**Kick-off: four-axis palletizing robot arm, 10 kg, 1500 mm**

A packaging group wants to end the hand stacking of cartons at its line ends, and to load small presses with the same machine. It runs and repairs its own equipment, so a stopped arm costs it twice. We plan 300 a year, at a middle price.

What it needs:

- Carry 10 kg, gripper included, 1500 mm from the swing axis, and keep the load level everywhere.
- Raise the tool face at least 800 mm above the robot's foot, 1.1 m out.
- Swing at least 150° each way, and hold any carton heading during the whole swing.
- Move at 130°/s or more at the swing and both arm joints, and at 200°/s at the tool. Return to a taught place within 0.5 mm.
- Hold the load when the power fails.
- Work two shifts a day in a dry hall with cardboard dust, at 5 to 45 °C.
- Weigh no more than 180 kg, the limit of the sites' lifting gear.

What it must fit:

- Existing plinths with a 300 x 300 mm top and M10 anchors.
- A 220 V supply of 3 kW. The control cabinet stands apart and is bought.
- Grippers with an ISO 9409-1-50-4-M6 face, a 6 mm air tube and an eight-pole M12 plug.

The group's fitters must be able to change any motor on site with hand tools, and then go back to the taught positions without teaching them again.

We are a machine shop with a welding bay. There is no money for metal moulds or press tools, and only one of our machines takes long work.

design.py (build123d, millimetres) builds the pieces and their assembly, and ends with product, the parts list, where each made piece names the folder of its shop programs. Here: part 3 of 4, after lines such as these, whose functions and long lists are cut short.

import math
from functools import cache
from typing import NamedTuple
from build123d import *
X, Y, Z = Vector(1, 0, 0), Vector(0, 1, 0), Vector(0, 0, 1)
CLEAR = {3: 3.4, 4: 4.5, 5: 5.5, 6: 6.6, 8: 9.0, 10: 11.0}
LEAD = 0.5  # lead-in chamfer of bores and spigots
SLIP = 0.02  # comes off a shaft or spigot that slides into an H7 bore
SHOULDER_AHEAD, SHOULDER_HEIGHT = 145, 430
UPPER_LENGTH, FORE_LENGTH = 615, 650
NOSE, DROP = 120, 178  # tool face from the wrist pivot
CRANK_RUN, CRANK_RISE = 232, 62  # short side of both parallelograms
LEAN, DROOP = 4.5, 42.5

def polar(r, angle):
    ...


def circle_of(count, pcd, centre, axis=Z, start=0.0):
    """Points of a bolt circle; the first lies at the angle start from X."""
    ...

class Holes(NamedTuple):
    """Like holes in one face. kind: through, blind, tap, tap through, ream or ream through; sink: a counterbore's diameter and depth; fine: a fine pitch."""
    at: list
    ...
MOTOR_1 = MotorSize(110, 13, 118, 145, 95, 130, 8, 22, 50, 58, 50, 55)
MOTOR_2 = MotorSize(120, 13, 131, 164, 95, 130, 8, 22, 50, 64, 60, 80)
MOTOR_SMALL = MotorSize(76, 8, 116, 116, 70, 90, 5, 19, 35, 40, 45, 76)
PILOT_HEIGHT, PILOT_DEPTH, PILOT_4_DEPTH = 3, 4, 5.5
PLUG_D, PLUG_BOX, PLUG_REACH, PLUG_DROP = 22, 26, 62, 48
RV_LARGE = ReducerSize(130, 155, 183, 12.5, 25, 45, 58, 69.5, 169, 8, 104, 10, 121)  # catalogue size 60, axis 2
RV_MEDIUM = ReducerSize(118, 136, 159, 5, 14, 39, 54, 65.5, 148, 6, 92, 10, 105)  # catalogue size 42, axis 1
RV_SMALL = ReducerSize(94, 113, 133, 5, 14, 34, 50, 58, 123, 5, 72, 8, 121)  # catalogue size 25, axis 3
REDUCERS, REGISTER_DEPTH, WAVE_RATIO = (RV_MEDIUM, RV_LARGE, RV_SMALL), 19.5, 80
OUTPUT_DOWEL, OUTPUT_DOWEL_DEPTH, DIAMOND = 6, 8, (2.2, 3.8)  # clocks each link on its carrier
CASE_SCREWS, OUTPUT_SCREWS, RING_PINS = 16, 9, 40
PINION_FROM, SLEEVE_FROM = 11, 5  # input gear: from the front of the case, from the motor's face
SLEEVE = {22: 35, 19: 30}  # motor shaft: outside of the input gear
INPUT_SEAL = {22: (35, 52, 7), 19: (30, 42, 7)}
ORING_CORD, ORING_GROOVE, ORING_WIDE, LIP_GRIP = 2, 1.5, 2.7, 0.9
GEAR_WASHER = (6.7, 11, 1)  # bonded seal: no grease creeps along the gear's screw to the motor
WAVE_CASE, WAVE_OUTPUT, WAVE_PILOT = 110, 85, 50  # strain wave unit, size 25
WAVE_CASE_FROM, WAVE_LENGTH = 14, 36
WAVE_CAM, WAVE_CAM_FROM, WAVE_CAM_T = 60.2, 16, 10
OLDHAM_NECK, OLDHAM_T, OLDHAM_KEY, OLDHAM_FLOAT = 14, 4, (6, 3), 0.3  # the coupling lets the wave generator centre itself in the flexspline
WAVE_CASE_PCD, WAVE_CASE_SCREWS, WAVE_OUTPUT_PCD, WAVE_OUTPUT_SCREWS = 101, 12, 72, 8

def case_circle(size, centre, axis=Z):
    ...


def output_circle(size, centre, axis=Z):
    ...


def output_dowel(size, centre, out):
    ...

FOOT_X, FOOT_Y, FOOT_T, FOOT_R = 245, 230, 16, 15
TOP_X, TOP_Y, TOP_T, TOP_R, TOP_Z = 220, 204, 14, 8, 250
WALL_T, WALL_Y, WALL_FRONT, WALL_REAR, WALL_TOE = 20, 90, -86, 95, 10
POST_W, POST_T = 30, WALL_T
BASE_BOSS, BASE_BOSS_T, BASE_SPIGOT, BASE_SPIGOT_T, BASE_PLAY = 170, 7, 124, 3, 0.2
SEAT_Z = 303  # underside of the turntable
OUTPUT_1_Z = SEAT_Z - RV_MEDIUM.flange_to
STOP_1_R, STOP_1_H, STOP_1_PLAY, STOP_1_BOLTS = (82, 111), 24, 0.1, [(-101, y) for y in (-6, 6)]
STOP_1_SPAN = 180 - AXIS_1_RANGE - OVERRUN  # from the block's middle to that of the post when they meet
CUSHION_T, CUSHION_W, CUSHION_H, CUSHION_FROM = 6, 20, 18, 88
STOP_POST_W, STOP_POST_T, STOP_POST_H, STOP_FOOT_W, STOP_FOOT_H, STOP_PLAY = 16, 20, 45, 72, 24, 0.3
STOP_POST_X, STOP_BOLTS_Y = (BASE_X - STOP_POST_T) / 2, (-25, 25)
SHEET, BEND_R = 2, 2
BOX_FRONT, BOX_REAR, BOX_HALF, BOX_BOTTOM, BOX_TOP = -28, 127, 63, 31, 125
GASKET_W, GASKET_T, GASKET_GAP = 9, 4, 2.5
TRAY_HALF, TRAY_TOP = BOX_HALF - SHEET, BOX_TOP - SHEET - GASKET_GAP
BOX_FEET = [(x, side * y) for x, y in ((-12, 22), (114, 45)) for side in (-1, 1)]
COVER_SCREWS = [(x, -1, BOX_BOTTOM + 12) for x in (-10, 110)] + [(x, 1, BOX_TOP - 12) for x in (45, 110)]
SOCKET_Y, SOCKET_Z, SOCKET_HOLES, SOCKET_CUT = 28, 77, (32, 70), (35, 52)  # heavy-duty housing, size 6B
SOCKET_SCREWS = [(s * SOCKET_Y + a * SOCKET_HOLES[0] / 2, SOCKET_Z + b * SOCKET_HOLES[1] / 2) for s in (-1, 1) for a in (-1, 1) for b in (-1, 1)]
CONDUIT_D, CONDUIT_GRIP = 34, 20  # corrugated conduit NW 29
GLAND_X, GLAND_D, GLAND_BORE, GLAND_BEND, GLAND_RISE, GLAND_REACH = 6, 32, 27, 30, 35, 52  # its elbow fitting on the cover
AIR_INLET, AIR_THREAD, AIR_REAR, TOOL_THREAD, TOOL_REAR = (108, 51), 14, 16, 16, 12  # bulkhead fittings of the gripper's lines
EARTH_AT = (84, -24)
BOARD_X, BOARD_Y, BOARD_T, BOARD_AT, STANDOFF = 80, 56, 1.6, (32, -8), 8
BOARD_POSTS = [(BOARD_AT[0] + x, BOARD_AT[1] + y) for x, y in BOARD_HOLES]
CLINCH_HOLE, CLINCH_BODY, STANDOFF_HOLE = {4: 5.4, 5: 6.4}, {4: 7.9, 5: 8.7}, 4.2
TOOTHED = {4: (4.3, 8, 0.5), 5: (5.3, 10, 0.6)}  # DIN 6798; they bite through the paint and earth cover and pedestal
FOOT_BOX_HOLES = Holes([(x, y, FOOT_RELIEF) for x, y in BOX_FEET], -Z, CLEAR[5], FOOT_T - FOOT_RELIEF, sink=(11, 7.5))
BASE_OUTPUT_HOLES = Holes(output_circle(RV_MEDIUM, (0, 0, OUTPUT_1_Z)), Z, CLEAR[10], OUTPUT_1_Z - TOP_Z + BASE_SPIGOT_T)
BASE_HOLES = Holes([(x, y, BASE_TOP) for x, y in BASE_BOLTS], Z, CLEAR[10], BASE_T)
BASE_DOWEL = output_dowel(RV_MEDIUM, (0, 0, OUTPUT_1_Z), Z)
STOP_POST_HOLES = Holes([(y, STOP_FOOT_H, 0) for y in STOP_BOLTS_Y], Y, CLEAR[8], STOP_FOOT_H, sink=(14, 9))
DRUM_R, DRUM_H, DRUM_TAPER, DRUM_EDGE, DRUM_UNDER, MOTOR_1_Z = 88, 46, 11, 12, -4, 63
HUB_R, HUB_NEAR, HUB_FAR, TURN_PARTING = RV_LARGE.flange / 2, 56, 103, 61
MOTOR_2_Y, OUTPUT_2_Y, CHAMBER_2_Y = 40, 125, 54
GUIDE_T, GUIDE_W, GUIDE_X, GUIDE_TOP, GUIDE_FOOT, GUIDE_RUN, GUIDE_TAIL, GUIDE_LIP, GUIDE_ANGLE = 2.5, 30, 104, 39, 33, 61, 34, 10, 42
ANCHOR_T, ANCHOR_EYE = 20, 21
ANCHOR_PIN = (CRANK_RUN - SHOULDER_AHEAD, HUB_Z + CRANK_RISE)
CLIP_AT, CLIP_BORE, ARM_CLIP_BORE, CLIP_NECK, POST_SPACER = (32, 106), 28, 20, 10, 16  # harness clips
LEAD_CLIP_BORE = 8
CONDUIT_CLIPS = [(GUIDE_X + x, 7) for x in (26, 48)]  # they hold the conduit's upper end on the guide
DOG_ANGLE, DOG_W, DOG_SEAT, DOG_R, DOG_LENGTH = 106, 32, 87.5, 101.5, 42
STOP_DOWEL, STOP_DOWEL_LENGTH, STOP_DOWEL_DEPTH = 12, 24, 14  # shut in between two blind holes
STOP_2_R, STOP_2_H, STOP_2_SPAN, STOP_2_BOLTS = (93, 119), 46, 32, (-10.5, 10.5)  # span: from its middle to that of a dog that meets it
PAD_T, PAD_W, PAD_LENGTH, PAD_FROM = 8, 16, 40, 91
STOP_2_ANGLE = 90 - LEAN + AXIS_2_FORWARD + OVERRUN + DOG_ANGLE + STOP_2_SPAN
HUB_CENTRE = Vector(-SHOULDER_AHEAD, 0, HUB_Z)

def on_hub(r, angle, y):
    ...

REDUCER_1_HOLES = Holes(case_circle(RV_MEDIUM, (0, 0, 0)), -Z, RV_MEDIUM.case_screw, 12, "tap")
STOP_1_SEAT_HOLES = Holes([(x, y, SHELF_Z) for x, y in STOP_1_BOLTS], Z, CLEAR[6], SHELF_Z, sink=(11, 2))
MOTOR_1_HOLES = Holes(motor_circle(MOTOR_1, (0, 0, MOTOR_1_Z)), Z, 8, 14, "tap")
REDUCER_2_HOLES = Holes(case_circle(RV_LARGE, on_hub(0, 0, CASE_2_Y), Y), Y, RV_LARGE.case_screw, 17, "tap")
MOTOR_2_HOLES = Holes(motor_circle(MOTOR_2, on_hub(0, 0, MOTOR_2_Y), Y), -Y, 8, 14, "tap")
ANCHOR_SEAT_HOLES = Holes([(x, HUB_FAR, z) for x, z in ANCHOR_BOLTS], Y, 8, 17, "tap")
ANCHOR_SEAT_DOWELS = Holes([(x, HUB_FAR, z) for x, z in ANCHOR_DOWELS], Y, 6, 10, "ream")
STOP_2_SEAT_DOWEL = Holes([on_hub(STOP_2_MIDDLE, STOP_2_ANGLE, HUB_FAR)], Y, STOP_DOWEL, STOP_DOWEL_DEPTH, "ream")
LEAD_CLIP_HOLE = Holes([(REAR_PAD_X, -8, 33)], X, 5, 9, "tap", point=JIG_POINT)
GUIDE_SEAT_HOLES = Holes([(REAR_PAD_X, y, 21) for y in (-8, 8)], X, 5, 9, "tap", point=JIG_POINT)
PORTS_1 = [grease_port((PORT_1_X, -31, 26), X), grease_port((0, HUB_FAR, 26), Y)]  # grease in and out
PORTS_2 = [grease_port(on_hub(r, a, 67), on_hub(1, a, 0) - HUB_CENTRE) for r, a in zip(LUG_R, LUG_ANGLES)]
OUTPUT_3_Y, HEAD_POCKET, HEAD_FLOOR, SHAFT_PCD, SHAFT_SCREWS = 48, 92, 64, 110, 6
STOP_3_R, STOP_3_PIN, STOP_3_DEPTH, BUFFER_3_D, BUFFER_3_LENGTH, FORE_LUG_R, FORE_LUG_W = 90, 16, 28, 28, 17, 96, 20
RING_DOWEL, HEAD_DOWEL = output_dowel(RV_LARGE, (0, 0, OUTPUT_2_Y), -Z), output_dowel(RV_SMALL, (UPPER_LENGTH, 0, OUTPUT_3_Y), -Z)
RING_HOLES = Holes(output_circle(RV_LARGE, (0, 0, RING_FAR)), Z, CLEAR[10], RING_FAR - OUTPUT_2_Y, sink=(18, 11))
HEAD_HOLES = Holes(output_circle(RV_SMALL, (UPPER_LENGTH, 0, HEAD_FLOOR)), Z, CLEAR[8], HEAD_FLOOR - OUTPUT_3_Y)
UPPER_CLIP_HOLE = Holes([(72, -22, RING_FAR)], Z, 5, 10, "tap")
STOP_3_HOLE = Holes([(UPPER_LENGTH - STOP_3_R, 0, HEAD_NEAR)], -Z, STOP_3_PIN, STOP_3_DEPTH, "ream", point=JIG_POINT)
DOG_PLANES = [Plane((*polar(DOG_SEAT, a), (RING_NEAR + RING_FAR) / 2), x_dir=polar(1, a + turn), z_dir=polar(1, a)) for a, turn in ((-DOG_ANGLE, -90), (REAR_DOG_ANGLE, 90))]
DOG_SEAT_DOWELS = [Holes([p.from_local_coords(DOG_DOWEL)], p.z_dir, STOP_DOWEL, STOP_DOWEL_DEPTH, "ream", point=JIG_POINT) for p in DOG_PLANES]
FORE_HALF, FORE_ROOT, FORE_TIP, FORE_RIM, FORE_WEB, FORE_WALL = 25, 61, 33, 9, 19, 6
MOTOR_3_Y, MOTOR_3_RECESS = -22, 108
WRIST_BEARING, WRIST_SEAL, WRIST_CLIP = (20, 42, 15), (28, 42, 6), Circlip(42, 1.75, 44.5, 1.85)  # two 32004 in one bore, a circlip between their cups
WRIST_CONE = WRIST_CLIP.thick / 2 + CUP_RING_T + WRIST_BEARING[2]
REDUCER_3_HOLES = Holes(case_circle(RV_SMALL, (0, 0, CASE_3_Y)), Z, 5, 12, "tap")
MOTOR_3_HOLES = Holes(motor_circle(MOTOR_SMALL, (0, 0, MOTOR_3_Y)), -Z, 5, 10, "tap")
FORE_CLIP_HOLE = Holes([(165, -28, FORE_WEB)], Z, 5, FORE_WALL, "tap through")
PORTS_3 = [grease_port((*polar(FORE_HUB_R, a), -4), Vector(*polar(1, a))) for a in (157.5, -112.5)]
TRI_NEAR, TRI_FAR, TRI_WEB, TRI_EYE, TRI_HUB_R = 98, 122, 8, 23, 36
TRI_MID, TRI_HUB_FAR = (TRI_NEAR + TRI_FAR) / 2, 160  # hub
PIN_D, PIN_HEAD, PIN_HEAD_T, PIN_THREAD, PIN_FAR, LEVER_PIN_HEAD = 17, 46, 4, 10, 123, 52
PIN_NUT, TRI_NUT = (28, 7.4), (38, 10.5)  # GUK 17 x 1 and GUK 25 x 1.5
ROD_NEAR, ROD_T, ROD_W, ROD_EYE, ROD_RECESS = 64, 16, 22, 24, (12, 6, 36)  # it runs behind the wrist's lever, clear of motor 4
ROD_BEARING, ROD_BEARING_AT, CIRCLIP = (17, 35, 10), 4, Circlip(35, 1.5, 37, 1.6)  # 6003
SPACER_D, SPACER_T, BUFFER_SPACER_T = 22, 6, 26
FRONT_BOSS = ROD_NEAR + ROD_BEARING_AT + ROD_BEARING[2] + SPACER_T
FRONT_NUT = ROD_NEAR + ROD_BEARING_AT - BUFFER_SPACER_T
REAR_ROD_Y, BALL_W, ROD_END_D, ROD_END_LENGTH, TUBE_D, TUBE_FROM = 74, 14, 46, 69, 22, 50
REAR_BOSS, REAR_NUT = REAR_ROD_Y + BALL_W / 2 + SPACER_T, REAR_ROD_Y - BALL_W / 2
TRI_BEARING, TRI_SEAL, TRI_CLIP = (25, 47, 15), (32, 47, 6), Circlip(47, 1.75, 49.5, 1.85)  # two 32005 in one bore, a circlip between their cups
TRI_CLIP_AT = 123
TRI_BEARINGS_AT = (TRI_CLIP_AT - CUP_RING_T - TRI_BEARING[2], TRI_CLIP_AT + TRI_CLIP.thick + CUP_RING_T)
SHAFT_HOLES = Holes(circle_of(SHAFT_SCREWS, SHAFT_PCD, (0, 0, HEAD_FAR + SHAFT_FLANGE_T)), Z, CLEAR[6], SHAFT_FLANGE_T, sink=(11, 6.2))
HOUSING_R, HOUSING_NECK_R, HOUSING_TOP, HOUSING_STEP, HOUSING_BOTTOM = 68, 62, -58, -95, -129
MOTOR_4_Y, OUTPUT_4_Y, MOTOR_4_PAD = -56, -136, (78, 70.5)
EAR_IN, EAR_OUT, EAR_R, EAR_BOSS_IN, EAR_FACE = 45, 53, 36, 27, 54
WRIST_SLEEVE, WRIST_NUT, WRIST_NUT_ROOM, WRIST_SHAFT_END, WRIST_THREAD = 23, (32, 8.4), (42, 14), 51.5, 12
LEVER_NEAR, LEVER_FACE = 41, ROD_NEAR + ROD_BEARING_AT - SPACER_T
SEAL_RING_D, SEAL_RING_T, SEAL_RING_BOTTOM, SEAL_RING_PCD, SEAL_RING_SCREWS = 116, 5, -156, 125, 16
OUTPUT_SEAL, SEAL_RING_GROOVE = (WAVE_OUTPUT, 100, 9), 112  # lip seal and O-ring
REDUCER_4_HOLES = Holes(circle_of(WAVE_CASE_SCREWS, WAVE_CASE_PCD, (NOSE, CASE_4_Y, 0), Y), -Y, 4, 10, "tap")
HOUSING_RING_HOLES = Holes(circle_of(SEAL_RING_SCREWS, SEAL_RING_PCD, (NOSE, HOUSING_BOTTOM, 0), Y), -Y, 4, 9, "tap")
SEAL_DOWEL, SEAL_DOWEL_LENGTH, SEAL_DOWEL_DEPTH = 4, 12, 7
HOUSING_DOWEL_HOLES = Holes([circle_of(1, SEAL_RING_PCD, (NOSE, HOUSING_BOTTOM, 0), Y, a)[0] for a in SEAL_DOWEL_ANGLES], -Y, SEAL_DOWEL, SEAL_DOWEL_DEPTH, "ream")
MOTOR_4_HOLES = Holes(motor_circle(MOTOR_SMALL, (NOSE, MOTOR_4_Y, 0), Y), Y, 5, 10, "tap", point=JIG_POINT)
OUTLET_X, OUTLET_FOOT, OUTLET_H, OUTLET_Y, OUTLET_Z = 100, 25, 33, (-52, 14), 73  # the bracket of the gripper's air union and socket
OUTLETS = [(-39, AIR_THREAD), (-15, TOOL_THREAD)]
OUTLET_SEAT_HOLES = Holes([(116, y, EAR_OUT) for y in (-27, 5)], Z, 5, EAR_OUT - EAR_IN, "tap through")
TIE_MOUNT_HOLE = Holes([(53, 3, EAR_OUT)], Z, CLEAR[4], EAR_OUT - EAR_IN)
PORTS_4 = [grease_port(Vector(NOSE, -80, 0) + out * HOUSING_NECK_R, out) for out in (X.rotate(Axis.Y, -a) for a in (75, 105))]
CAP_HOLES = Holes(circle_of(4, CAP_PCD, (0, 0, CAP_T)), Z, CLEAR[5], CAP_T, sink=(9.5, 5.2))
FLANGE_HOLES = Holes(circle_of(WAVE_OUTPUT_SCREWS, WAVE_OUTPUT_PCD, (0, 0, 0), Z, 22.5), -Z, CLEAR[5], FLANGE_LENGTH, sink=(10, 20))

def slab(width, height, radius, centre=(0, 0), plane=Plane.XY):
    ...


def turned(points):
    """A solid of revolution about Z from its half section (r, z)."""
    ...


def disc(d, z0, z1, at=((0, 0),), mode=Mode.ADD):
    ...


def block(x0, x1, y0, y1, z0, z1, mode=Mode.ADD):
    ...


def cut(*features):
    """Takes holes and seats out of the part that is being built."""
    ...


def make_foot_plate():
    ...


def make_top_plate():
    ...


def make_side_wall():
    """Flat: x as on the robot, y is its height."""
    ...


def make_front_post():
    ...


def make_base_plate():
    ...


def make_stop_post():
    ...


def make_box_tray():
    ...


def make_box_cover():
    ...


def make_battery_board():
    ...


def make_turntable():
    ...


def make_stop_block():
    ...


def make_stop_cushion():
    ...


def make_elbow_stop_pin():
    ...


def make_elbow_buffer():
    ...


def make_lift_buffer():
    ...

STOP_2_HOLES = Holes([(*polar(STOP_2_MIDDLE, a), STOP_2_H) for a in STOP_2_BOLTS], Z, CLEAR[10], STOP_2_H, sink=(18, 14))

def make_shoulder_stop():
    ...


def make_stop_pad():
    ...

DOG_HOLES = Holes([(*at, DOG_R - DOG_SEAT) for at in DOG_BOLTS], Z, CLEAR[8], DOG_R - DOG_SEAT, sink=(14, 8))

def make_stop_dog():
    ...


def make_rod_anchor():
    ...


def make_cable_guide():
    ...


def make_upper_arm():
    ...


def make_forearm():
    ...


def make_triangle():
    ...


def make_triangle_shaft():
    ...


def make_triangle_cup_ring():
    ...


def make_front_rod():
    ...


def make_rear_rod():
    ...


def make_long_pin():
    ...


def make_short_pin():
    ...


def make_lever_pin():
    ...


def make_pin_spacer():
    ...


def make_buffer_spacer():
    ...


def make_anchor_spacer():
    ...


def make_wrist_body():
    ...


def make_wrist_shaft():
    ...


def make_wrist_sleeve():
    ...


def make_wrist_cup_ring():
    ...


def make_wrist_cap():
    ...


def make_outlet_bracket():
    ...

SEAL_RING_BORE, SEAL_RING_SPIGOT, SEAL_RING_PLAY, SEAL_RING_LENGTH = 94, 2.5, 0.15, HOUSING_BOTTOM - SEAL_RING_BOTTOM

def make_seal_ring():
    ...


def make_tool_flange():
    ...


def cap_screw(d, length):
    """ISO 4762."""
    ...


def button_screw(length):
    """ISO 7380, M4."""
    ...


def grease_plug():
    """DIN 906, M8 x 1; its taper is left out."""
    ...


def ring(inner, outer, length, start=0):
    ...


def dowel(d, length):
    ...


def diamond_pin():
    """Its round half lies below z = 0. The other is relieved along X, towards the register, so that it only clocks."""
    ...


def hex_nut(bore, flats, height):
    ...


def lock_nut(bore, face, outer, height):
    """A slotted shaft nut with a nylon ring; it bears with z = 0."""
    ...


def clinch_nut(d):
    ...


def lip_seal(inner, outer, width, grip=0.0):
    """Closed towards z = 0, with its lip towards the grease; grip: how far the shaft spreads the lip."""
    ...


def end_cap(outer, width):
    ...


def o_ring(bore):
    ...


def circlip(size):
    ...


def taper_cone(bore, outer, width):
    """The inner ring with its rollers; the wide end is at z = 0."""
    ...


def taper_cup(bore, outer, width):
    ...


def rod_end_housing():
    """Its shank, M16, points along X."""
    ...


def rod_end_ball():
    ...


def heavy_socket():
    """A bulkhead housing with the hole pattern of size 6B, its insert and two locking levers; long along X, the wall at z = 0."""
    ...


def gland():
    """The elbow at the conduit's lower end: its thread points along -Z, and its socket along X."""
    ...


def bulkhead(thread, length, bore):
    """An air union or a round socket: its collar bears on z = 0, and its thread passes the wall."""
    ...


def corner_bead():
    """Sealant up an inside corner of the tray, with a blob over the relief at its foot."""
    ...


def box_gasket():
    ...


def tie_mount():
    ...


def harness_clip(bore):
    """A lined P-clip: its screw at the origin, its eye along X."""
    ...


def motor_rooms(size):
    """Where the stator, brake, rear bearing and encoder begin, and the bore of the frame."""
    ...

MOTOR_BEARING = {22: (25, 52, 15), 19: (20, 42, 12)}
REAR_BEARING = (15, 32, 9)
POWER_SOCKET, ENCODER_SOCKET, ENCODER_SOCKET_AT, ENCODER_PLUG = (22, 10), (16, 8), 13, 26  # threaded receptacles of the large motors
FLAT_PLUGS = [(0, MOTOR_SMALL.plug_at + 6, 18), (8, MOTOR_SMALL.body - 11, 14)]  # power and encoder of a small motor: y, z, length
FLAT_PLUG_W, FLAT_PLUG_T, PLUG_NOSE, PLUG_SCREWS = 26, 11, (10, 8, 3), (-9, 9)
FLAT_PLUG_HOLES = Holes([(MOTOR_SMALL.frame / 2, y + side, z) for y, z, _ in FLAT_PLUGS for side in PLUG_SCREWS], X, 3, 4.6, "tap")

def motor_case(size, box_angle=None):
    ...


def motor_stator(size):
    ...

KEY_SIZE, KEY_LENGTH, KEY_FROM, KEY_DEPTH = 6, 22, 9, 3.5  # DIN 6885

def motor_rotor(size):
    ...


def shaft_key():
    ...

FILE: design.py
def motor_brake(size):
    _, brake, bearing, _, bore = motor_rooms(size)
    return turned([(9.6, brake), (bore / 2 - 6, brake), (bore / 2 - 6, brake + 5), (bore / 2, brake + 5), (bore / 2, bearing), (17, bearing), (17, brake + 5), (9.6, brake + 5)])


def motor_encoder(size):
    encoder = motor_rooms(size)[3]
    return turned([(4.1, encoder), (17, encoder), (17, encoder - 2), (24, encoder - 2), (24, encoder + 12), (0, encoder + 12), (0, encoder + 7), (4.1, encoder + 7)])


def motor_bearing(bore, outer, width):
    return turned([(bore / 2 + 0.02, 0), (outer / 2, 0), (outer / 2, width), (bore / 2 + 0.02, width)])


def angled_plug():
    """From its socket along X, then down along -Z."""
    bend = 17
    with BuildPart() as plug:
        with BuildLine() as way:
            FilletPolyline((0, 0, 0), (PLUG_REACH, 0, 0), (PLUG_REACH, 0, -PLUG_DROP), radius=bend)
        with BuildSketch(Plane.YZ):
            Circle(PLUG_D / 2 - 1)
        sweep(path=way.line)
        with Locations(Plane.YZ):
            disc(PLUG_D + 8, 0, 16)
            disc(PLUG_D + 2, 16, 34)
            disc(POWER_SOCKET[0], 0, POWER_SOCKET[1] + 1, mode=Mode.SUBTRACT)
    return plug.part


def encoder_plug():
    r, depth = ENCODER_SOCKET[0] / 2, ENCODER_SOCKET[1] + 1
    return turned([(0, depth), (r, depth), (r, 0), (11, 0), (11, 16), (8, 18), (8, ENCODER_PLUG, 2), (0, ENCODER_PLUG)])


def flat_plug(length):
    """The side-entry plug of a small motor, on the face x = 0."""
    with BuildPart() as plug:
        extrude(slab(FLAT_PLUG_W, length, 2, plane=Plane.YZ), FLAT_PLUG_T)
        chamfer(plug.edges().group_by(Axis.X)[-1], 0.8)
        extrude(slab(PLUG_NOSE[0] - 0.2, PLUG_NOSE[1] - 0.2, 0, plane=Plane.YZ), 0.2 - PLUG_NOSE[2])
        cut(Holes([(FLAT_PLUG_T, y, 0) for y in PLUG_SCREWS], X, CLEAR[3], FLAT_PLUG_T, sink=(6, 3)))
    return plug.part


# ================================================================ bought: reducers, z = 0 at the output face; teeth and lobes are left plain
PLANETS_FROM, PLANETS_TO = 12, 19  # from the front of the case


def rv_sizes(size):
    """Radii of the carrier's neck, the bearing seats, the pin circle, the pinion, a planet and the cranks' circle; top of the pin ring."""
    neck, pinion = size.output / 2 - 5, round(size.output / 12)
    planet = round(size.output / 6) - 0.5
    return neck, size.body / 2 - 4.5, neck + 6, pinion, planet, pinion + planet + 0.1, size.case_length - 9


def rv_case(size):
    _, seat, pins, _, _, _, top = rv_sizes(size)
    body, flange, groove, front, gears = size.body / 2 - SLIP, size.flange / 2, size.flange_to + 4, size.case_from, size.case_from + PLANETS_TO
    with BuildPart() as case:
        add(turned([(seat, front), (body, front), (body, size.flange_from), (flange, size.flange_from, 1), (flange, size.flange_to), (body, size.flange_to), (body, groove),
                    (body - ORING_GROOVE, groove), (body - ORING_GROOVE, groove + ORING_WIDE), (body, groove + ORING_WIDE), (body, size.case_length - LEAD), (body - LEAD, size.case_length),
                    (seat, size.case_length), (seat, top + 1), (pins, top + 1), (pins, gears), (seat, gears)]))
        disc(3.6, gears + 1.5, top - 0.5, [polar(pins, 360 * k / RING_PINS) for k in range(RING_PINS)])
        disc(CLEAR[size.case_screw], size.flange_from, size.flange_to, [(p.X, p.Y) for p in case_circle(size, (0, 0, 0))], Mode.SUBTRACT)
    return case.part


CRANK_ANGLES, POST_ANGLES, ECCENTRIC, OUTPUT_THREAD = (20, 140, 260), (80, 200, 320), 1.3, 16


def rv_carrier(size):
    neck, _, _, pinion, planet, cranks, top = rv_sizes(size)
    out, centre, neck_from, gears = (size.output - SLIP) / 2, 2 * pinion + 17, size.case_from + 7.5, size.case_from + PLANETS_TO
    with BuildPart() as carrier:
        add(turned([(0, 0), (out - LEAD, 0), (out, LEAD), (out, neck_from), (neck, neck_from), (neck, gears + 1), (0, gears + 1)]))
        add(turned([(0, top), (neck, top), (neck, size.case_length), (out - 10, size.case_length), (out - 10, size.length), (0, size.length)]))
        disc(0.19 * size.output, gears + 1, top, [polar(0.31 * size.output, a) for a in POST_ANGLES])
        disc(centre, 6, size.length, mode=Mode.SUBTRACT)
        disc(2 * planet + 1, size.case_from + PLANETS_FROM, gears, [polar(cranks, a) for a in CRANK_ANGLES], Mode.SUBTRACT)
        disc(pinion, gears, size.length - 3, [polar(cranks, a) for a in CRANK_ANGLES], Mode.SUBTRACT)
        disc(size.output_screw, 0, OUTPUT_THREAD, [(p.X, p.Y) for p in output_circle(size, (0, 0, 0))], Mode.SUBTRACT)
        cut(output_dowel(size, (0, 0, 0), -Z)._replace(depth=OUTPUT_DOWEL_DEPTH + 1))
    return carrier.part


def rv_levels(size):
    """Thickness of a cycloid disc, and where each of the two begins."""
    first = size.case_from + PLANETS_TO + 1.5
    thick = (rv_sizes(size)[6] - first - 1) / 2
    return thick, (first, first + thick + 0.5)


def rv_crank(size):
    _, _, _, pinion, planet, _, _ = rv_sizes(size)
    thick, levels = rv_levels(size)
    with BuildPart() as crank:
        disc(2 * planet, size.case_from + PLANETS_FROM + 0.5, size.case_from + PLANETS_TO - 0.5)
        disc(pinion, size.case_from + PLANETS_TO - 0.5, size.length - 3)
        for side, z in zip((1, -1), levels):
            disc(pinion + 3, z, z + thick, [(side * ECCENTRIC, 0)])
    return crank.part


def rv_disc(size):
    _, _, pins, pinion, _, cranks, _ = rv_sizes(size)
    thick = rv_levels(size)[0]
    with BuildPart() as cycloid:
        disc(2 * (pins - 2 - ECCENTRIC), 0, thick)
        disc(2 * pinion + 18.5, 0, thick, mode=Mode.SUBTRACT)
        disc(pinion + 3, 0, thick, [polar(cranks, a) for a in CRANK_ANGLES], Mode.SUBTRACT)
        disc(0.19 * size.output + 3, 0, thick, [polar(0.31 * size.output, a) for a in POST_ANGLES], Mode.SUBTRACT)
    return cycloid.part


def rv_bearing(size):
    neck, seat = rv_sizes(size)[:2]
    return turned([(neck + 0.03, 0, 2), (seat, 0), (seat, 8), (neck + 0.03, 8, 2)])


def input_hub(motor, length, head, neck=None):
    """The keyed sleeve on a motor's shaft, with a pinion or neck of radius head at its end; in the motor's coordinates."""
    r, sleeve, end = motor.shaft / 2, SLEEVE[motor.shaft] / 2, -length
    step = end + neck if neck else -motor.shaft_length - 3
    with BuildPart() as hub:
        add(turned([(r, -SLEEVE_FROM), (sleeve, -SLEEVE_FROM), (sleeve, step + 1), (sleeve - 1, step), (head, step), (head, end), (3.3, end), (3.3, -motor.shaft_length), (r, -motor.shaft_length)]))
        block(0, r + KEY_SIZE - KEY_DEPTH + 0.2, -KEY_SIZE / 2, KEY_SIZE / 2, -KEY_FROM - KEY_LENGTH - 1, 0, Mode.SUBTRACT)
    return hub.part

def oldham_keys(z, side, play=0.0, mode=Mode.ADD):
    """The two keys on one side of the coupling's disc, or with play their slots; those of the other side lie square to them."""
    width, height = OLDHAM_KEY
    with Locations((0, 0, z + side * height / 2)), PolarLocations(11.5, 2, 45 + 45 * side):
        Box(6 + 20 * play, width + play, height + 4 * play, mode=mode)


def wave_hub(length):
    with BuildPart() as hub:
        add(input_hub(MOTOR_SMALL, length, OLDHAM_NECK / 2, WAVE_CAM_T + OLDHAM_T))
        add(ring(OLDHAM_NECK - 2, OLDHAM_NECK + 4, 1.5, -length))
        oldham_keys(WAVE_CAM_T + OLDHAM_T - length, 1, 0.05, Mode.SUBTRACT)
    return hub.part


def oldham_disc(length):
    with BuildPart() as coupling:
        add(ring(OLDHAM_NECK + 2 * OLDHAM_FLOAT, SLEEVE[MOTOR_SMALL.shaft], OLDHAM_T, WAVE_CAM_T - length))
        oldham_keys(WAVE_CAM_T + OLDHAM_T - length, 1)
        oldham_keys(WAVE_CAM_T - length, -1)
    return coupling.part


def wave_generator(length):
    with BuildPart() as cam:
        add(ring(OLDHAM_NECK + 2 * OLDHAM_FLOAT, WAVE_CAM, WAVE_CAM_T, -length))
        disc(OLDHAM_NECK + 4 + 2 * OLDHAM_FLOAT, -length, 1.7 - length, mode=Mode.SUBTRACT)
        oldham_keys(WAVE_CAM_T - length, -1, 0.05, Mode.SUBTRACT)
    return cam.part


def wave_case():
    """Outer ring of the crossed-roller bearing, with the brim and tube of the flexspline."""
    out, rim = WAVE_OUTPUT / 2 + 0.1, (WAVE_CASE - SLIP) / 2
    with BuildPart() as case:
        add(turned([(out, WAVE_CASE_FROM), (rim, WAVE_CASE_FROM), (rim, WAVE_LENGTH - LEAD), (rim - LEAD, WAVE_LENGTH), (30.2, WAVE_LENGTH), (30.2, 14), (31, 14), (31, 34),
                    (out, 34), (out, 29), (46, 29), (46, 21), (out, 21)]))
        disc(CLEAR[4], WAVE_CASE_FROM, WAVE_LENGTH, [(p.X, p.Y) for p in circle_of(WAVE_CASE_SCREWS, WAVE_CASE_PCD, (0, 0, 0))], Mode.SUBTRACT)
    return case.part


def wave_output():
    """The circular spline, which is the inner ring of the bearing."""
    out = WAVE_OUTPUT / 2
    with BuildPart() as output:
        add(turned([(0, 4), (WAVE_PILOT / 2, 4), (WAVE_PILOT / 2, 0), (out, 0), (out, 21), (39, 21), (39, 29), (out, 29), (out, 32), (31.1, 32), (31.1, 8), (0, 8)]))
        disc(5, 0, 11, [(p.X, p.Y) for p in FLANGE_HOLES.at], Mode.SUBTRACT)
    return output.part


def wave_rollers():
    return turned([(39.03, 21.03, 2), (46, 21.03, 2), (46, 28.97, 2), (39.03, 28.97, 2)])


# ================================================================ places
def link(origin, heading):
    """The frame of a link in the plane of the arm."""
    x, z = polar(1, heading)
    return Location(Plane(origin, x_dir=(x, 0, z), z_dir=Y))


def on(frame, point, out=Z, x_dir=None):
    return frame * Location(Plane(point, x_dir=x_dir, z_dir=out))


def at(frame, x, y, z):
    return (frame * Pos(x, y, z)).position


def way(frame, x, y, z):
    return (at(frame, x, y, z) - frame.position).normalized()


def seated(frame, holes, above=0.0):
    """The places of screws in these holes: in their counterbores, or so far above the face."""
    lift = -holes.sink[1] if holes.sink else above
    return [on(frame, Vector(p) + holes.out * lift, holes.out) for p in holes.at]


FLOOR, TURN = Location(), Pos(0, 0, SEAT_Z)
UPPER = link((-SHOULDER_AHEAD, 0, SHOULDER_HEIGHT), 90 - LEAN)
FORE = link(at(UPPER, UPPER_LENGTH, 0, 0), 180 + DROOP)
TRIANGLE = link(FORE.position, 180)
WRIST = link(at(FORE, FORE_LENGTH, 0, 0), 180)
FRONT_ROD = link(at(TRIANGLE, CRANK_RUN, CRANK_RISE, 0), 180 + DROOP)
REAR_ROD = link(at(TURN, ANCHOR_PIN[0], 0, ANCHOR_PIN[1]), 90 - LEAN)
TOOL = on(WRIST, (NOSE, -DROP, 0), Y, X)
ANCHOR = on(TURN, (0, HUB_FAR + ANCHOR_T, 0), -Y, X)
MOTOR_PLACES = [on(TURN, (0, 0, MOTOR_1_Z), Z, X), on(TURN, on_hub(0, 0, MOTOR_2_Y), -Y, -Z), on(FORE, (0, 0, MOTOR_3_Y), -Z, Y), on(WRIST, (NOSE, MOTOR_4_Y, 0), Y, -Z)]
CASE_PLACES = [on(FLOOR, (0, 0, OUTPUT_1_Z), Z, X), on(TURN, on_hub(0, 0, OUTPUT_2_Y), -Y, X), on(FORE, (0, 0, OUTPUT_3_Y), -Z, X), on(WRIST, (NOSE, OUTPUT_4_Y, 0), Y, X)]
CARRIER_PLACES = [CASE_PLACES[0], on(UPPER, (0, 0, OUTPUT_2_Y), -Z, X), on(UPPER, (UPPER_LENGTH, 0, OUTPUT_3_Y), -Z, X)]
GEARS_FROM = [*(size.case_from + PINION_FROM for size in REDUCERS), WAVE_CAM_FROM]
GEAR_LENGTHS = [round((m.position - c.position).length) - start for m, c, start in zip(MOTOR_PLACES, CASE_PLACES, GEARS_FROM)]


def cranks_in(size, frame):
    crank = rv_crank(size)
    return [frame * Pos(*polar(rv_sizes(size)[5], a)) * crank for a in CRANK_ANGLES]


def discs_in(size, frame):
    cycloid = rv_disc(size)
    return [frame * Pos(side * ECCENTRIC, 0, z) * cycloid for side, z in zip((1, -1), rv_levels(size)[1])]


def main_bearings_in(size, frame):
    bearing = rv_bearing(size)
    return [frame * Pos(0, 0, z - 8) * bearing for z in (size.case_from + PLANETS_TO, size.case_length)]


def output_seal_in(size, frame):
    return frame * Pos(0, 0, size.case_from) * lip_seal(size.output, 2 * rv_sizes(size)[1], 7, LIP_GRIP)


def o_ring_on(size, frame):
    return frame * Pos(0, 0, size.flange_to + 4 + ORING_WIDE / 2) * o_ring(size.body - 2 * ORING_GROOVE)


# ================================================================ the robot
if __name__ == "__main__":
    m1, m2, m3, m4 = MOTOR_PLACES
    c1, c2, c3, c4 = CASE_PLACES
    k1, k2, k3 = CARRIER_PLACES
    side_wall, front_post, stop_dog, stop_pad, spacer, short_pin = make_side_wall(), make_front_post(), make_stop_dog(), make_stop_pad(), make_pin_spacer(), make_short_pin()
    union, union_nut, bead, foot_nut, cushion = bulkhead(AIR_THREAD, AIR_REAR, 6), hex_nut(AIR_THREAD, 17, 4), corner_bead(), clinch_nut(5), make_stop_cushion()
    small_case, small_stator, small_rotor, small_brake, small_encoder = (f(MOTOR_SMALL) for f in (motor_case, motor_stator, motor_rotor, motor_brake, motor_encoder))
    socket, nut, plug, key, elbow_plug, round_plug, clocking_pin = heavy_socket(), clinch_nut(4), grease_plug(), shaft_key(), angled_plug(), encoder_plug(), diamond_pin()
    pin_nut, rod_nut, rod_end, ball, clip = lock_nut(PIN_D, SPACER_D, *PIN_NUT), hex_nut(16, 24, 8), rod_end_housing(), rod_end_ball(), circlip(CIRCLIP)
    triangle_cup_ring, wrist_cup_ring = make_triangle_cup_ring(), make_wrist_cup_ring()
    flat_power, flat_encoder = (flat_plug(length) for _, _, length in FLAT_PLUGS)
    motors = list(zip(MOTOR_PLACES, (MOTOR_1, MOTOR_2, MOTOR_SMALL, MOTOR_SMALL)))
    dog_places = [UPPER * plane.location for plane in DOG_PLANES]
    post_place = on(FLOOR, (STOP_POST_X, 0, TOP_Z), X, Y)
    stop_place = on(TURN, on_hub(0, 0, HUB_FAR), Y, on_hub(1, STOP_2_ANGLE, 0) - HUB_CENTRE)
    gland_place = Pos(GLAND_X, 0, BOX_TOP)
    conduit_clips = [TURN * Pos(x, y, GUIDE_TOP) for x, y in CONDUIT_CLIPS]
    cushions = [TURN * Rot(0, 0, 180 + s * STOP_1_SPAN) * Pos(CUSHION_FROM + CUSHION_W / 2, -s * (STOP_POST_W + CUSHION_T) / 2, -STOP_1_H) for s in (1, -1)]
    air_inlet = on(FLOOR, (AIR_INLET[0], TRAY_HALF, AIR_INLET[1]), Y, X)
    air_outlet, tool_outlet = (on(WRIST, (OUTLET_X + SHEET, y, OUTLET_Z), X, Z) for y, _ in OUTLETS)
    box_corners = [Location((x, side * (TRAY_HALF - SHEET), BOX_BOTTOM + SHEET), 90 * k)
                   for k, (x, side) in enumerate(((BOX_FRONT + SHEET, -1), (BOX_REAR - SHEET, -1), (BOX_REAR - SHEET, 1), (BOX_FRONT + SHEET, 1)))]
    caps = [on(WRIST, (0, 0, s * EAR_FACE), Z * s, X * -s) for s in (-1, 1)]
    tips = [on(FORE, (FORE_LENGTH, 0, s * WRIST_CONE), Z * -s) for s in (-1, 1)]
    hubs = [on(TRIANGLE, (0, 0, TRI_BEARINGS_AT[0]), Z), on(TRIANGLE, (0, 0, TRI_BEARINGS_AT[1] + TRI_BEARING[2]), -Z)]
    eyes = [FRONT_ROD * Pos(x, 0, ROD_NEAR + ROD_BEARING_AT) for x in (0, FORE_LENGTH)]
    rod_ends = [on(REAR_ROD, (0, 0, REAR_ROD_Y), Z, X), on(REAR_ROD, (UPPER_LENGTH, 0, REAR_ROD_Y), Z, -X)]
    seal_ring_place = on(WRIST, (NOSE, HOUSING_BOTTOM, 0), Y, X)
    clip_place = on(ANCHOR, (*CLIP_AT, -POST_SPACER), -Z, X)
    board_z = BOX_BOTTOM + STANDOFF
    lead_clip = on(TURN, LEAD_CLIP_HOLE.at[0], X, Y)
    box_feet = seated(FLOOR, FOOT_BOX_HOLES)
    cover_fixings = [on(FLOOR, (x, side * BOX_HALF, z), Y * side) for x, side, z in COVER_SCREWS]
    gear_ends = [on(m, (0, 0, -length), -Z) for m, length in zip(MOTOR_PLACES, GEAR_LENGTHS)]
    gear_screws = [p * Pos(0, 0, GEAR_WASHER[2]) for p in gear_ends]
    arm_clips = [f * Pos(holes.at[0]) * Pos(0, 0, POST_SPACER) for f, holes in ((UPPER, UPPER_CLIP_HOLE), (FORE, FORE_CLIP_HOLE))]

    assembly = Compound(children=[
        FLOOR * make_foot_plate(),  # Foot plate-1
        *[on(FLOOR, (0, y, 0), -Y, X) * side_wall for y in (WALL_T - WALL_Y, WALL_Y)],  # Side wall
        *[on(FLOOR, (WALL_FRONT + POST_T, y, FOOT_T), -X, Z) * front_post for y in (WALL_T - WALL_Y, WALL_Y - WALL_T - POST_W)],  # Front post
        FLOOR * make_top_plate(),  # Top plate-1
        FLOOR * make_base_plate(),  # Base plate-1
        *[p * cap_screw(10, 25) for p in seated(FLOOR, BASE_HOLES)],  # Base screw
        post_place * make_stop_post(),  # Stop post-1
        *[p * cap_screw(8, 30) for p in seated(post_place, STOP_POST_HOLES)],  # Stop post screw
        FLOOR * make_box_tray(),  # Box tray-1
        FLOOR * make_box_cover(),  # Box cover-1
        *[p * bead for p in box_corners],  # Corner sealant
        Pos(0, 0, BOX_TOP - SHEET - GASKET_T) * box_gasket(),  # Box gasket-1
        *[Pos(x, y, FOOT_T) * ring(5.3, 12, BOX_BOTTOM - FOOT_T) for x, y in BOX_FEET],  # Box spacer
        *[Pos(x, y, BOX_BOTTOM + SHEET) * foot_nut for x, y in BOX_FEET],  # Box foot nut
        *[p * ring(*TOOTHED[5]) for p in box_feet],  # Box lock washer
        *[p * Pos(0, 0, TOOTHED[5][2]) * cap_screw(5, 25) for p in box_feet],  # Box screw
        *[on(FLOOR, (BOX_REAR - SHEET, y, z), -X) * nut for y, z in SOCKET_SCREWS],  # Clinch nut
        *[on(FLOOR, (x, side * (TRAY_HALF - SHEET), z), Y * -side) * nut for x, side, z in COVER_SCREWS],  # Clinch nut
        on(FLOOR, (*EARTH_AT, BOX_BOTTOM), -Z) * nut,  # Clinch nut-13
        Pos(*EARTH_AT, BOX_BOTTOM + SHEET) * ring(4.3, 10, 1),  # Earth lug-1
        Pos(*EARTH_AT, BOX_BOTTOM + SHEET + 1) * ring(*TOOTHED[4]),  # Earth lock washer-1
        Pos(*EARTH_AT, BOX_BOTTOM + SHEET + 1.5) * button_screw(8),  # Earth screw-1
        *[p * ring(*TOOTHED[4]) for p in cover_fixings],  # Cover lock washer
        *[p * Pos(0, 0, TOOTHED[4][2]) * button_screw(8) for p in cover_fixings],  # Cover screw
        on(FLOOR, (BOX_REAR, -SOCKET_Y, SOCKET_Z), X, Z) * socket,  # Power socket-1
        on(FLOOR, (BOX_REAR, SOCKET_Y, SOCKET_Z), X, Z) * socket,  # Signal socket-1
        *[on(FLOOR, (BOX_REAR + 4, y, z), X) * button_screw(10) for y, z in SOCKET_SCREWS],  # Socket screw
        gland_place * gland(),  # Harness gland-1
        on(gland_place, (0, 0, -SHEET), -Z, X) * hex_nut(GLAND_D, 36, 5),  # Gland nut-1
        *[p * union for p in (air_inlet, air_outlet)],  # Air union
        *[on(p, (0, 0, -SHEET), -Z, X) * union_nut for p in (air_inlet, air_outlet)],  # Air union nut
        *[Pos(x, y, BOX_BOTTOM) * ring(3, STANDOFF_HOLE, STANDOFF) for x, y in BOARD_POSTS],  # Standoff
        Pos(*BOARD_AT, board_z) * make_battery_board(),  # Battery board-1
        *[Pos(x, y, board_z + BOARD_T) * cap_screw(3, 6) for x, y in BOARD_POSTS],  # Board screw

        TURN * make_turntable(),  # Turntable-1
        c1 * rv_case(RV_MEDIUM),  # Axis 1 reducer case-1
        k1 * rv_carrier(RV_MEDIUM),  # Medium reducer carrier-1
        *[crank for crank in cranks_in(RV_MEDIUM, k1)],  # Medium reducer crank
        *[cycloid for cycloid in discs_in(RV_MEDIUM, k1)],  # Medium cycloid disc
        *[bearing for bearing in main_bearings_in(RV_MEDIUM, c1)],  # Medium main bearing
        output_seal_in(RV_MEDIUM, c1),  # Medium output seal-1
        o_ring_on(RV_MEDIUM, c1),  # Medium O-ring-1
        *[p * cap_screw(6, 35) for p in seated(TURN, REDUCER_1_HOLES, RV_MEDIUM.flange_to - RV_MEDIUM.flange_from)],  # Medium case screw
        c2 * rv_case(RV_LARGE),  # Axis 2 reducer case-1
        k2 * rv_carrier(RV_LARGE),  # Large reducer carrier-1
        *[crank for crank in cranks_in(RV_LARGE, k2)],  # Large reducer crank
        *[cycloid for cycloid in discs_in(RV_LARGE, k2)],  # Large cycloid disc
        *[bearing for bearing in main_bearings_in(RV_LARGE, c2)],  # Large main bearing
        output_seal_in(RV_LARGE, c2),  # Large output seal-1
        o_ring_on(RV_LARGE, c2),  # Large O-ring-1
        *[p * cap_screw(8, 35) for p in seated(TURN, REDUCER_2_HOLES, RV_LARGE.flange_to - RV_LARGE.flange_from)],  # Large case screw
        *[on(f, h.at[0], h.out, X) * clocking_pin for f, h in ((FLOOR, BASE_DOWEL), (UPPER, RING_DOWEL), (UPPER, HEAD_DOWEL))],  # Output dowel
        *[on(FLOOR, (p.X, p.Y, TOP_Z - BASE_SPIGOT_T), -Z) * cap_screw(10, 30) for p in BASE_OUTPUT_HOLES.at],  # Axis 1 output screw
        *[on(p, (0, 0, -PILOT_DEPTH - 1), -Z) * lip_seal(*INPUT_SEAL[22]) for p in (m1, m2)],  # Large input seal
        m1 * input_hub(MOTOR_1, GEAR_LENGTHS[0], rv_sizes(RV_MEDIUM)[3]),  # Axis 1 input gear-1
        m2 * input_hub(MOTOR_2, GEAR_LENGTHS[1], rv_sizes(RV_LARGE)[3]),  # Axis 2 input gear-1
        *[p * ring(*GEAR_WASHER) for p in gear_ends],  # Gear seal washer
        gear_screws[0] * cap_screw(6, 50),  # Axis 1 gear screw-1
        gear_screws[1] * cap_screw(6, 25),  # Axis 2 gear screw-1
        *[p * Pos(size.shaft / 2 - KEY_DEPTH, 0, 0) * key for p, size in motors],  # Shaft key
        m1 * motor_case(MOTOR_1, 180),  # Axis 1 motor frame-1
        m1 * motor_stator(MOTOR_1),  # Axis 1 stator-1
        m1 * motor_rotor(MOTOR_1),  # Axis 1 rotor-1
        m1 * motor_brake(MOTOR_1),  # Axis 1 brake-1
        m1 * motor_encoder(MOTOR_1),  # Axis 1 encoder-1
        m2 * motor_case(MOTOR_2, 90),  # Axis 2 motor frame-1
        m2 * motor_stator(MOTOR_2),  # Axis 2 stator-1
        m2 * motor_rotor(MOTOR_2),  # Axis 2 rotor-1
        m2 * motor_brake(MOTOR_2),  # Axis 2 brake-1
        m2 * motor_encoder(MOTOR_2),  # Axis 2 encoder-1
        m1 * Pos(0, 0, 1) * motor_bearing(*MOTOR_BEARING[22]),  # Axis 1 motor front bearing-1
        m2 * Pos(0, 0, 1) * motor_bearing(*MOTOR_BEARING[22]),  # Axis 2 motor front bearing-1
        m1 * Pos(0, 0, motor_rooms(MOTOR_1)[2]) * motor_bearing(*REAR_BEARING),  # Axis 1 motor rear bearing-1
        m2 * Pos(0, 0, motor_rooms(MOTOR_2)[2]) * motor_bearing(*REAR_BEARING),  # Axis 2 motor rear bearing-1
        *[p * Pos(size.frame / 2 + PLUG_BOX, 0, size.plug_at) * elbow_plug for p, size in motors[:2]],  # Angled power plug
        *[on(p, (size.frame / 2, 0, size.body - ENCODER_SOCKET_AT), X) * round_plug for p, size in motors[:2]],  # Round encoder plug
        *[p * cap_screw(8, 25) for h in (MOTOR_1_HOLES, MOTOR_2_HOLES) for p in seated(TURN, h, MOTOR_1.flange)],  # Large motor screw
        *[p * plug for f, ports in ((TURN, PORTS_1 + PORTS_2), (FORE, PORTS_3), (WRIST, PORTS_4)) for h in ports for p in seated(f, h)],  # Grease plug
        TURN * make_stop_block(),  # Stop block-1
        *[p * cushion for p in cushions],  # Stop cushion
        *[p * cap_screw(6, 20) for p in seated(TURN, STOP_1_SEAT_HOLES)],  # Stop block screw
        stop_place * make_shoulder_stop(),  # Shoulder stop-1
        *[stop_place * Rot(0, 0, s * STOP_2_SPAN) * Pos(PAD_FROM + PAD_W / 2, -s * (DOG_W + PAD_T) / 2, STOP_2_H - PAD_LENGTH) * stop_pad for s in (1, -1)],  # Stop pad
        *[p * cap_screw(10, 50) for p in seated(stop_place, STOP_2_HOLES)],  # Shoulder stop screw
        *[p * dowel(STOP_DOWEL, STOP_DOWEL_LENGTH) for f, h in zip((TURN, UPPER, UPPER), (STOP_2_SEAT_DOWEL, *DOG_SEAT_DOWELS)) for p in seated(f, h, -h.depth)],  # Stop dowel
        lead_clip * harness_clip(LEAD_CLIP_BORE),  # Lead clip-1
        lead_clip * Pos(0, 0, 1.5) * cap_screw(5, 8),  # Lead clip screw-1
        ANCHOR * make_rod_anchor(),  # Rod anchor-1
        *[p * cap_screw(8, 35) for p in seated(TURN, ANCHOR_SEAT_HOLES, ANCHOR_T)],  # Anchor screw
        *[p * dowel(6, 20) for p in seated(TURN, ANCHOR_SEAT_DOWELS, -ANCHOR_SEAT_DOWELS.depth)],  # Anchor dowel
        TURN * make_cable_guide(),  # Cable guide-1
        *[on(p, (0, 0, -GUIDE_T), -Z) * foot_nut for p in conduit_clips],  # Guide nut
        *[p * harness_clip(CONDUIT_D) for p in conduit_clips],  # Conduit clip
        *[p * Pos(0, 0, 1.5) * cap_screw(5, 10) for p in conduit_clips],  # Conduit clip screw
        *[p * ring(5.3, 10, POST_SPACER) for p in seated(TURN, GUIDE_SEAT_HOLES) + [on(ANCHOR, (*CLIP_AT, 0), -Z)]],  # Guide spacer
        *[p * cap_screw(5, 25) for p in seated(TURN, GUIDE_SEAT_HOLES, POST_SPACER + GUIDE_T) + [clip_place * Pos(0, 0, 1.5)]],  # Guide screw
        clip_place * harness_clip(CLIP_BORE),  # Harness clip-1
        *[p * Pos(0, 0, -POST_SPACER) * ring(5.3, 10, POST_SPACER) for p in arm_clips],  # Guide spacer
        *[p * harness_clip(ARM_CLIP_BORE) for p in arm_clips],  # Arm clip
        *[p * Pos(0, 0, 1.5) * cap_screw(5, 25) for p in arm_clips],  # Guide screw

        UPPER * make_upper_arm(),  # Upper arm-1
        *[p * cap_screw(10, 30) for p in seated(UPPER, RING_HOLES)],  # Axis 2 output screw
        *[p * stop_dog for p in dog_places],  # Stop dog
        *[p * cap_screw(8, 16) for f in dog_places for p in seated(f, DOG_HOLES)],  # Dog screw
        *[p * make_elbow_stop_pin() for p in seated(UPPER, STOP_3_HOLE, -STOP_3_DEPTH)],  # Elbow stop pin
        *[p * make_elbow_buffer() for p in seated(UPPER, STOP_3_HOLE)],  # Elbow buffer
        *[p * cap_screw(8, 30) for p in seated(UPPER, HEAD_HOLES)],  # Axis 3 output screw
        UPPER * Pos(UPPER_LENGTH, 0, 0) * make_triangle_shaft(),  # Triangle shaft-1
        *[p * cap_screw(6, 16) for p in seated(UPPER * Pos(UPPER_LENGTH, 0, 0), SHAFT_HOLES)],  # Shaft screw, thread lock

        FORE * make_forearm(),  # Forearm-1
        c3 * rv_case(RV_SMALL),  # Axis 3 reducer case-1
        k3 * rv_carrier(RV_SMALL),  # Small reducer carrier-1
        *[crank for crank in cranks_in(RV_SMALL, k3)],  # Small reducer crank
        *[cycloid for cycloid in discs_in(RV_SMALL, k3)],  # Small cycloid disc
        *[bearing for bearing in main_bearings_in(RV_SMALL, c3)],  # Small main bearing
        output_seal_in(RV_SMALL, c3),  # Small output seal-1
        o_ring_on(RV_SMALL, c3),  # Small O-ring-1
        *[p * cap_screw(5, 30) for p in seated(FORE, REDUCER_3_HOLES, RV_SMALL.flange_to - RV_SMALL.flange_from)],  # Small case screw
        *[on(p, (0, 0, -depth), -Z) * lip_seal(*INPUT_SEAL[19]) for p, depth in ((m3, PILOT_DEPTH), (m4, PILOT_4_DEPTH + 1))],  # Small input seal
        m3 * input_hub(MOTOR_SMALL, GEAR_LENGTHS[2], rv_sizes(RV_SMALL)[3]),  # Axis 3 input gear-1
        gear_screws[2] * cap_screw(6, 30),  # Axis 3 gear screw-1
        *[p * small_case for p in (m3, m4)],  # Small motor frame
        *[p * small_stator for p in (m3, m4)],  # Small stator
        *[p * small_rotor for p in (m3, m4)],  # Small rotor
        *[p * small_brake for p in (m3, m4)],  # Small brake
        *[p * small_encoder for p in (m3, m4)],  # Small encoder
        *[p * Pos(0, 0, 1) * motor_bearing(*MOTOR_BEARING[19]) for p in (m3, m4)],  # Small motor front bearing
        *[p * Pos(0, 0, motor_rooms(MOTOR_SMALL)[2]) * motor_bearing(*REAR_BEARING) for p in (m3, m4)],  # Small motor rear bearing
        *[p * Pos(MOTOR_SMALL.frame / 2, *FLAT_PLUGS[0][:2]) * flat_power for p in (m3, m4)],  # Flat power plug
        *[p * Pos(MOTOR_SMALL.frame / 2, *FLAT_PLUGS[1][:2]) * flat_encoder for p in (m3, m4)],  # Flat encoder plug
        *[p * cap_screw(3, 12) for f in (m3, m4) for p in seated(f, FLAT_PLUG_HOLES, FLAT_PLUG_T - 3)],  # Plug screw
        *[p * cap_screw(5, 16) for f, h in ((FORE, MOTOR_3_HOLES), (WRIST, MOTOR_4_HOLES)) for p in seated(f, h, MOTOR_SMALL.flange)],  # Small motor screw

        TRIANGLE * make_triangle(),  # Triangle-1
        *[p * taper_cone(*TRI_BEARING) for p in hubs],  # Triangle bearing cone
        *[p * taper_cup(*TRI_BEARING) for p in hubs],  # Triangle bearing cup
        *[p * Pos(0, 0, TRI_BEARING[2]) * triangle_cup_ring for p in hubs],  # Triangle cup ring
        TRIANGLE * Pos(0, 0, TRI_CLIP_AT) * circlip(TRI_CLIP),  # Triangle circlip-1
        TRIANGLE * Pos(0, 0, TRI_NEAR) * lip_seal(*TRI_SEAL),  # Triangle seal-1
        TRIANGLE * Pos(0, 0, TRI_BEARINGS_AT[1] + TRI_BEARING[2]) * lock_nut(TRI_BEARING[0], 32, *TRI_NUT),  # Triangle lock nut-1
        on(TRIANGLE, (0, 0, TRI_HUB_FAR), -Z) * end_cap(TRI_BEARING[1], 7),  # Triangle end cap-1
        on(FRONT_ROD, (0, 0, PIN_FAR), -Z) * make_long_pin(),  # Long pin-1
        *[on(REAR_ROD, (x, 0, PIN_FAR), -Z) * short_pin for x in (0, UPPER_LENGTH)],  # Short pin
        on(FRONT_ROD, (FORE_LENGTH, 0, LEVER_NEAR), Z) * make_lever_pin(),  # Lever pin-1
        FRONT_ROD * Pos(0, 0, FRONT_NUT) * make_buffer_spacer(),  # Buffer spacer-1
        FRONT_ROD * Pos(0, 0, FRONT_NUT + 1) * make_lift_buffer(),  # Lift buffer-1
        *[p * Pos(0, 0, ROD_BEARING[2]) * spacer for p in eyes],  # Pin spacer
        eyes[1] * Pos(0, 0, -SPACER_T) * spacer,  # Pin spacer-3
        *[p * Pos(0, 0, BALL_W / 2) * spacer for p in rod_ends],  # Pin spacer
        REAR_ROD * Pos(0, 0, REAR_BOSS) * make_anchor_spacer(),  # Anchor spacer-1
        *[p * pin_nut for p in (on(FRONT_ROD, (0, 0, FRONT_NUT), -Z), on(FRONT_ROD, (FORE_LENGTH, 0, FRONT_BOSS), Z))],  # Pin nut
        *[on(REAR_ROD, (x, 0, REAR_NUT), -Z) * pin_nut for x in (0, UPPER_LENGTH)],  # Pin nut
        FRONT_ROD * make_front_rod(),  # Front rod-1
        *[p * ring(PIN_D, 22.8, ROD_BEARING[2]) for p in eyes],  # Rod bearing inner ring
        *[p * ring(22.9, ROD_BEARING[1], ROD_BEARING[2]) for p in eyes],  # Rod bearing outer ring
        *[p * Pos(0, 0, -1.5) * clip for p in eyes],  # Circlip
        on(REAR_ROD, (TUBE_FROM, 0, REAR_ROD_Y), X) * make_rear_rod(),  # Rear rod-1

        rod_ends[0] * rod_end,  # Lower rod end-1
        rod_ends[1] * rod_end,  # Upper rod end-1
        rod_ends[0] * ball,  # Lower rod end ball-1
        rod_ends[1] * ball,  # Upper rod end ball-1
        on(rod_ends[0], (TUBE_FROM, 0, 0), -X, Y) * rod_nut,  # Lower rod lock nut-1
        on(rod_ends[1], (TUBE_FROM, 0, 0), -X, Y) * rod_nut,  # Upper rod lock nut-1

        WRIST * make_wrist_body(),  # Wrist body-1
        on(WRIST, Vector(TIE_MOUNT_HOLE.at[0]) - Z * TIE_MOUNT_HOLE.depth, -Z, X) * tie_mount(),  # Tie mount-1
        *[p * cap_screw(4, 12) for p in seated(WRIST, TIE_MOUNT_HOLE)],  # Tie mount screw
        WRIST * make_outlet_bracket(),  # Outlet bracket-1
        *[p * cap_screw(5, 10) for p in seated(WRIST, OUTLET_SEAT_HOLES, SHEET)],  # Outlet bracket screw
        tool_outlet * bulkhead(TOOL_THREAD, TOOL_REAR, 5),  # Tool socket-1
        on(tool_outlet, (0, 0, -SHEET), -Z, X) * hex_nut(TOOL_THREAD, 19, 4),  # Tool socket nut-1
        caps[0] * make_wrist_shaft(),  # Wrist shaft-1
        WRIST * Pos(0, 0, WRIST_CONE) * make_wrist_sleeve(),  # Wrist sleeve-1
        WRIST * Pos(0, 0, WRIST_CONE + WRIST_SLEEVE) * lock_nut(WRIST_BEARING[0], 27, *WRIST_NUT),  # Wrist lock nut-1
        caps[1] * make_wrist_cap(),  # Wrist cap-1
        *[p * cap_screw(5, 12) for f in caps for p in seated(f, CAP_HOLES)],  # Wrist cap screw, thread lock
        *[p * taper_cone(*WRIST_BEARING) for p in tips],  # Wrist bearing cone
        *[p * taper_cup(*WRIST_BEARING) for p in tips],  # Wrist bearing cup
        *[p * Pos(0, 0, WRIST_BEARING[2]) * wrist_cup_ring for p in tips],  # Wrist cup ring
        FORE * Pos(FORE_LENGTH, 0, -WRIST_CLIP.thick / 2) * circlip(WRIST_CLIP),  # Wrist circlip-1
        *[p * Pos(0, 0, WRIST_CONE - FORE_HALF) * lip_seal(*WRIST_SEAL) for p in tips],  # Wrist seal
        c4 * wave_case(),  # Flexspline-1
        c4 * wave_output(),  # Circular spline-1
        c4 * wave_rollers(),  # Crossed-roller bearing-1
        m4 * wave_generator(GEAR_LENGTHS[3]),  # Wave generator-1
        m4 * oldham_disc(GEAR_LENGTHS[3]),  # Oldham disc-1
        m4 * wave_hub(GEAR_LENGTHS[3]),  # Wave generator hub-1
        gear_screws[3] * cap_screw(6, 40),  # Axis 4 gear screw-1
        *[p * cap_screw(4, 30) for p in seated(WRIST, REDUCER_4_HOLES, WAVE_LENGTH - WAVE_CASE_FROM)],  # Axis 4 case screw
        *[p * dowel(SEAL_DOWEL, SEAL_DOWEL_LENGTH) for p in seated(WRIST, HOUSING_DOWEL_HOLES, -HOUSING_DOWEL_HOLES.depth)],  # Seal ring dowel
        seal_ring_place * make_seal_ring(),  # Seal ring-1
        seal_ring_place * Pos(0, 0, SEAL_RING_SPIGOT - OUTPUT_SEAL[2]) * lip_seal(*OUTPUT_SEAL),  # Flange seal-1
        seal_ring_place * Pos(0, 0, ORING_CORD / 2 - ORING_GROOVE) * o_ring(SEAL_RING_GROOVE),  # Seal ring O-ring-1
        *[p * cap_screw(4, 12) for p in seated(WRIST, HOUSING_RING_HOLES, SEAL_RING_T)],  # Seal ring screw
        TOOL * make_tool_flange(),  # Tool flange-1
        *[p * cap_screw(5, 30) for p in seated(TOOL, FLANGE_HOLES)],  # Flange screw
    ])

    RED, BLACK, STEEL, DARK = "#e8261a paint", "#1e1e20 paint", "steel", "blackened steel"
    IRON, S235, DC01, C45, CRMO, ALU = "ductile iron", "mild steel S235", "steel DC01", "steel C45", "alloy steel 42CrMo4", "aluminium 6061-T6"
    PU, RUBBER = "rubber", "black rubber"  # the buffers are polyurethane rubber of 95 Shore A

    def made(name, material, finish, **more):
        return {name: {"folder": name.lower().replace(" ", "_"), "material": material, "finish": finish, **more}}

    def bought(name, what, finish=None, material=None, grams=None, **more):
        return {name: {"bought": what, **{k: v for k, v in (("finish", finish), ("material", material), ("grams", grams)) if v}, **more}}

    def screws(size, *names):
        return {name: {"bought": f"ISO4762 {size}", "finish": DARK} for name in names}

    def thread(male, d, pitch, start, end):
        return {"male": male, "d": d, "pitch": pitch, "from": list(start), "to": list(end)}

    def tapped(holes):
        return [thread(False, h.d, h.pitch, Vector(p), Vector(p) - h.out * h.depth) for h in holes for p in h.at]

    def pin_thread(grip):
        return [thread(True, PIN_D, 1, (0, 0, grip - 2), (0, 0, grip + PIN_THREAD))]

    def servo(prefix, what, size, frame, stator, rotor, brake):
        shaft_end = [thread(False, 6, 1, (0, 0, -size.shaft_length), (0, 0, 17 - size.shaft_length))]
        sockets = tapped([FLAT_PLUG_HOLES]) if size is MOTOR_SMALL else [
            thread(True, d, 1, (x, 0, z), (x + length, 0, z))
            for x, z, (d, length) in ((size.frame / 2 + PLUG_BOX, size.plug_at, POWER_SOCKET), (size.frame / 2, size.body - ENCODER_SOCKET_AT, ENCODER_SOCKET))]
        return {**bought(f"{prefix} motor frame", what, BLACK, "aluminium", frame, threads=sockets), **bought(f"{prefix} stator", what, "copper", "steel", stator),
                **bought(f"{prefix} rotor", what, STEEL, "steel", rotor, threads=shaft_end), **bought(f"{prefix} brake", what, "zinc steel", "steel", brake),
                **bought(f"{prefix} encoder", what, "green plastic", "PC", 60), **bought(f"{prefix} motor front bearing", what, STEEL, "steel", 130 if size.frame > 100 else 70),
                **bought(f"{prefix} motor rear bearing", what, STEEL, "steel", 30)}

    def cycloidal(prefix, what, size, carrier, crank, cycloid, bearing):
        face = Holes(output_circle(size, (0, 0, 0)), -Z, size.output_screw, OUTPUT_THREAD)
        return {**bought(f"{prefix} reducer carrier", what, STEEL, "steel", carrier, threads=tapped([face])), **bought(f"{prefix} reducer crank", what, STEEL, "steel", crank),
                **bought(f"{prefix} cycloid disc", what, "bronze", "steel", cycloid), **bought(f"{prefix} main bearing", what, "chrome", "steel", bearing),
                **bought(f"{prefix} output seal", what, "black rubber", "rubber NBR", 20),
                **bought(f"{prefix} O-ring", f"ORING {size.body - 2 * ORING_GROOVE:g}x{ORING_CORD}", material="rubber NBR")}

    def spherical(prefix, end):
        what = f"spherical rod end, bore {PIN_D}, male M{end.d} x {end.pitch:g}"
        return {**bought(f"{prefix} rod end", what, DARK, "steel", 170, threads=[thread(True, end.d, end.pitch, (31, 0, 0), (ROD_END_LENGTH, 0, 0))]),
                **bought(f"{prefix} rod end ball", what, DARK, "steel", 20)}
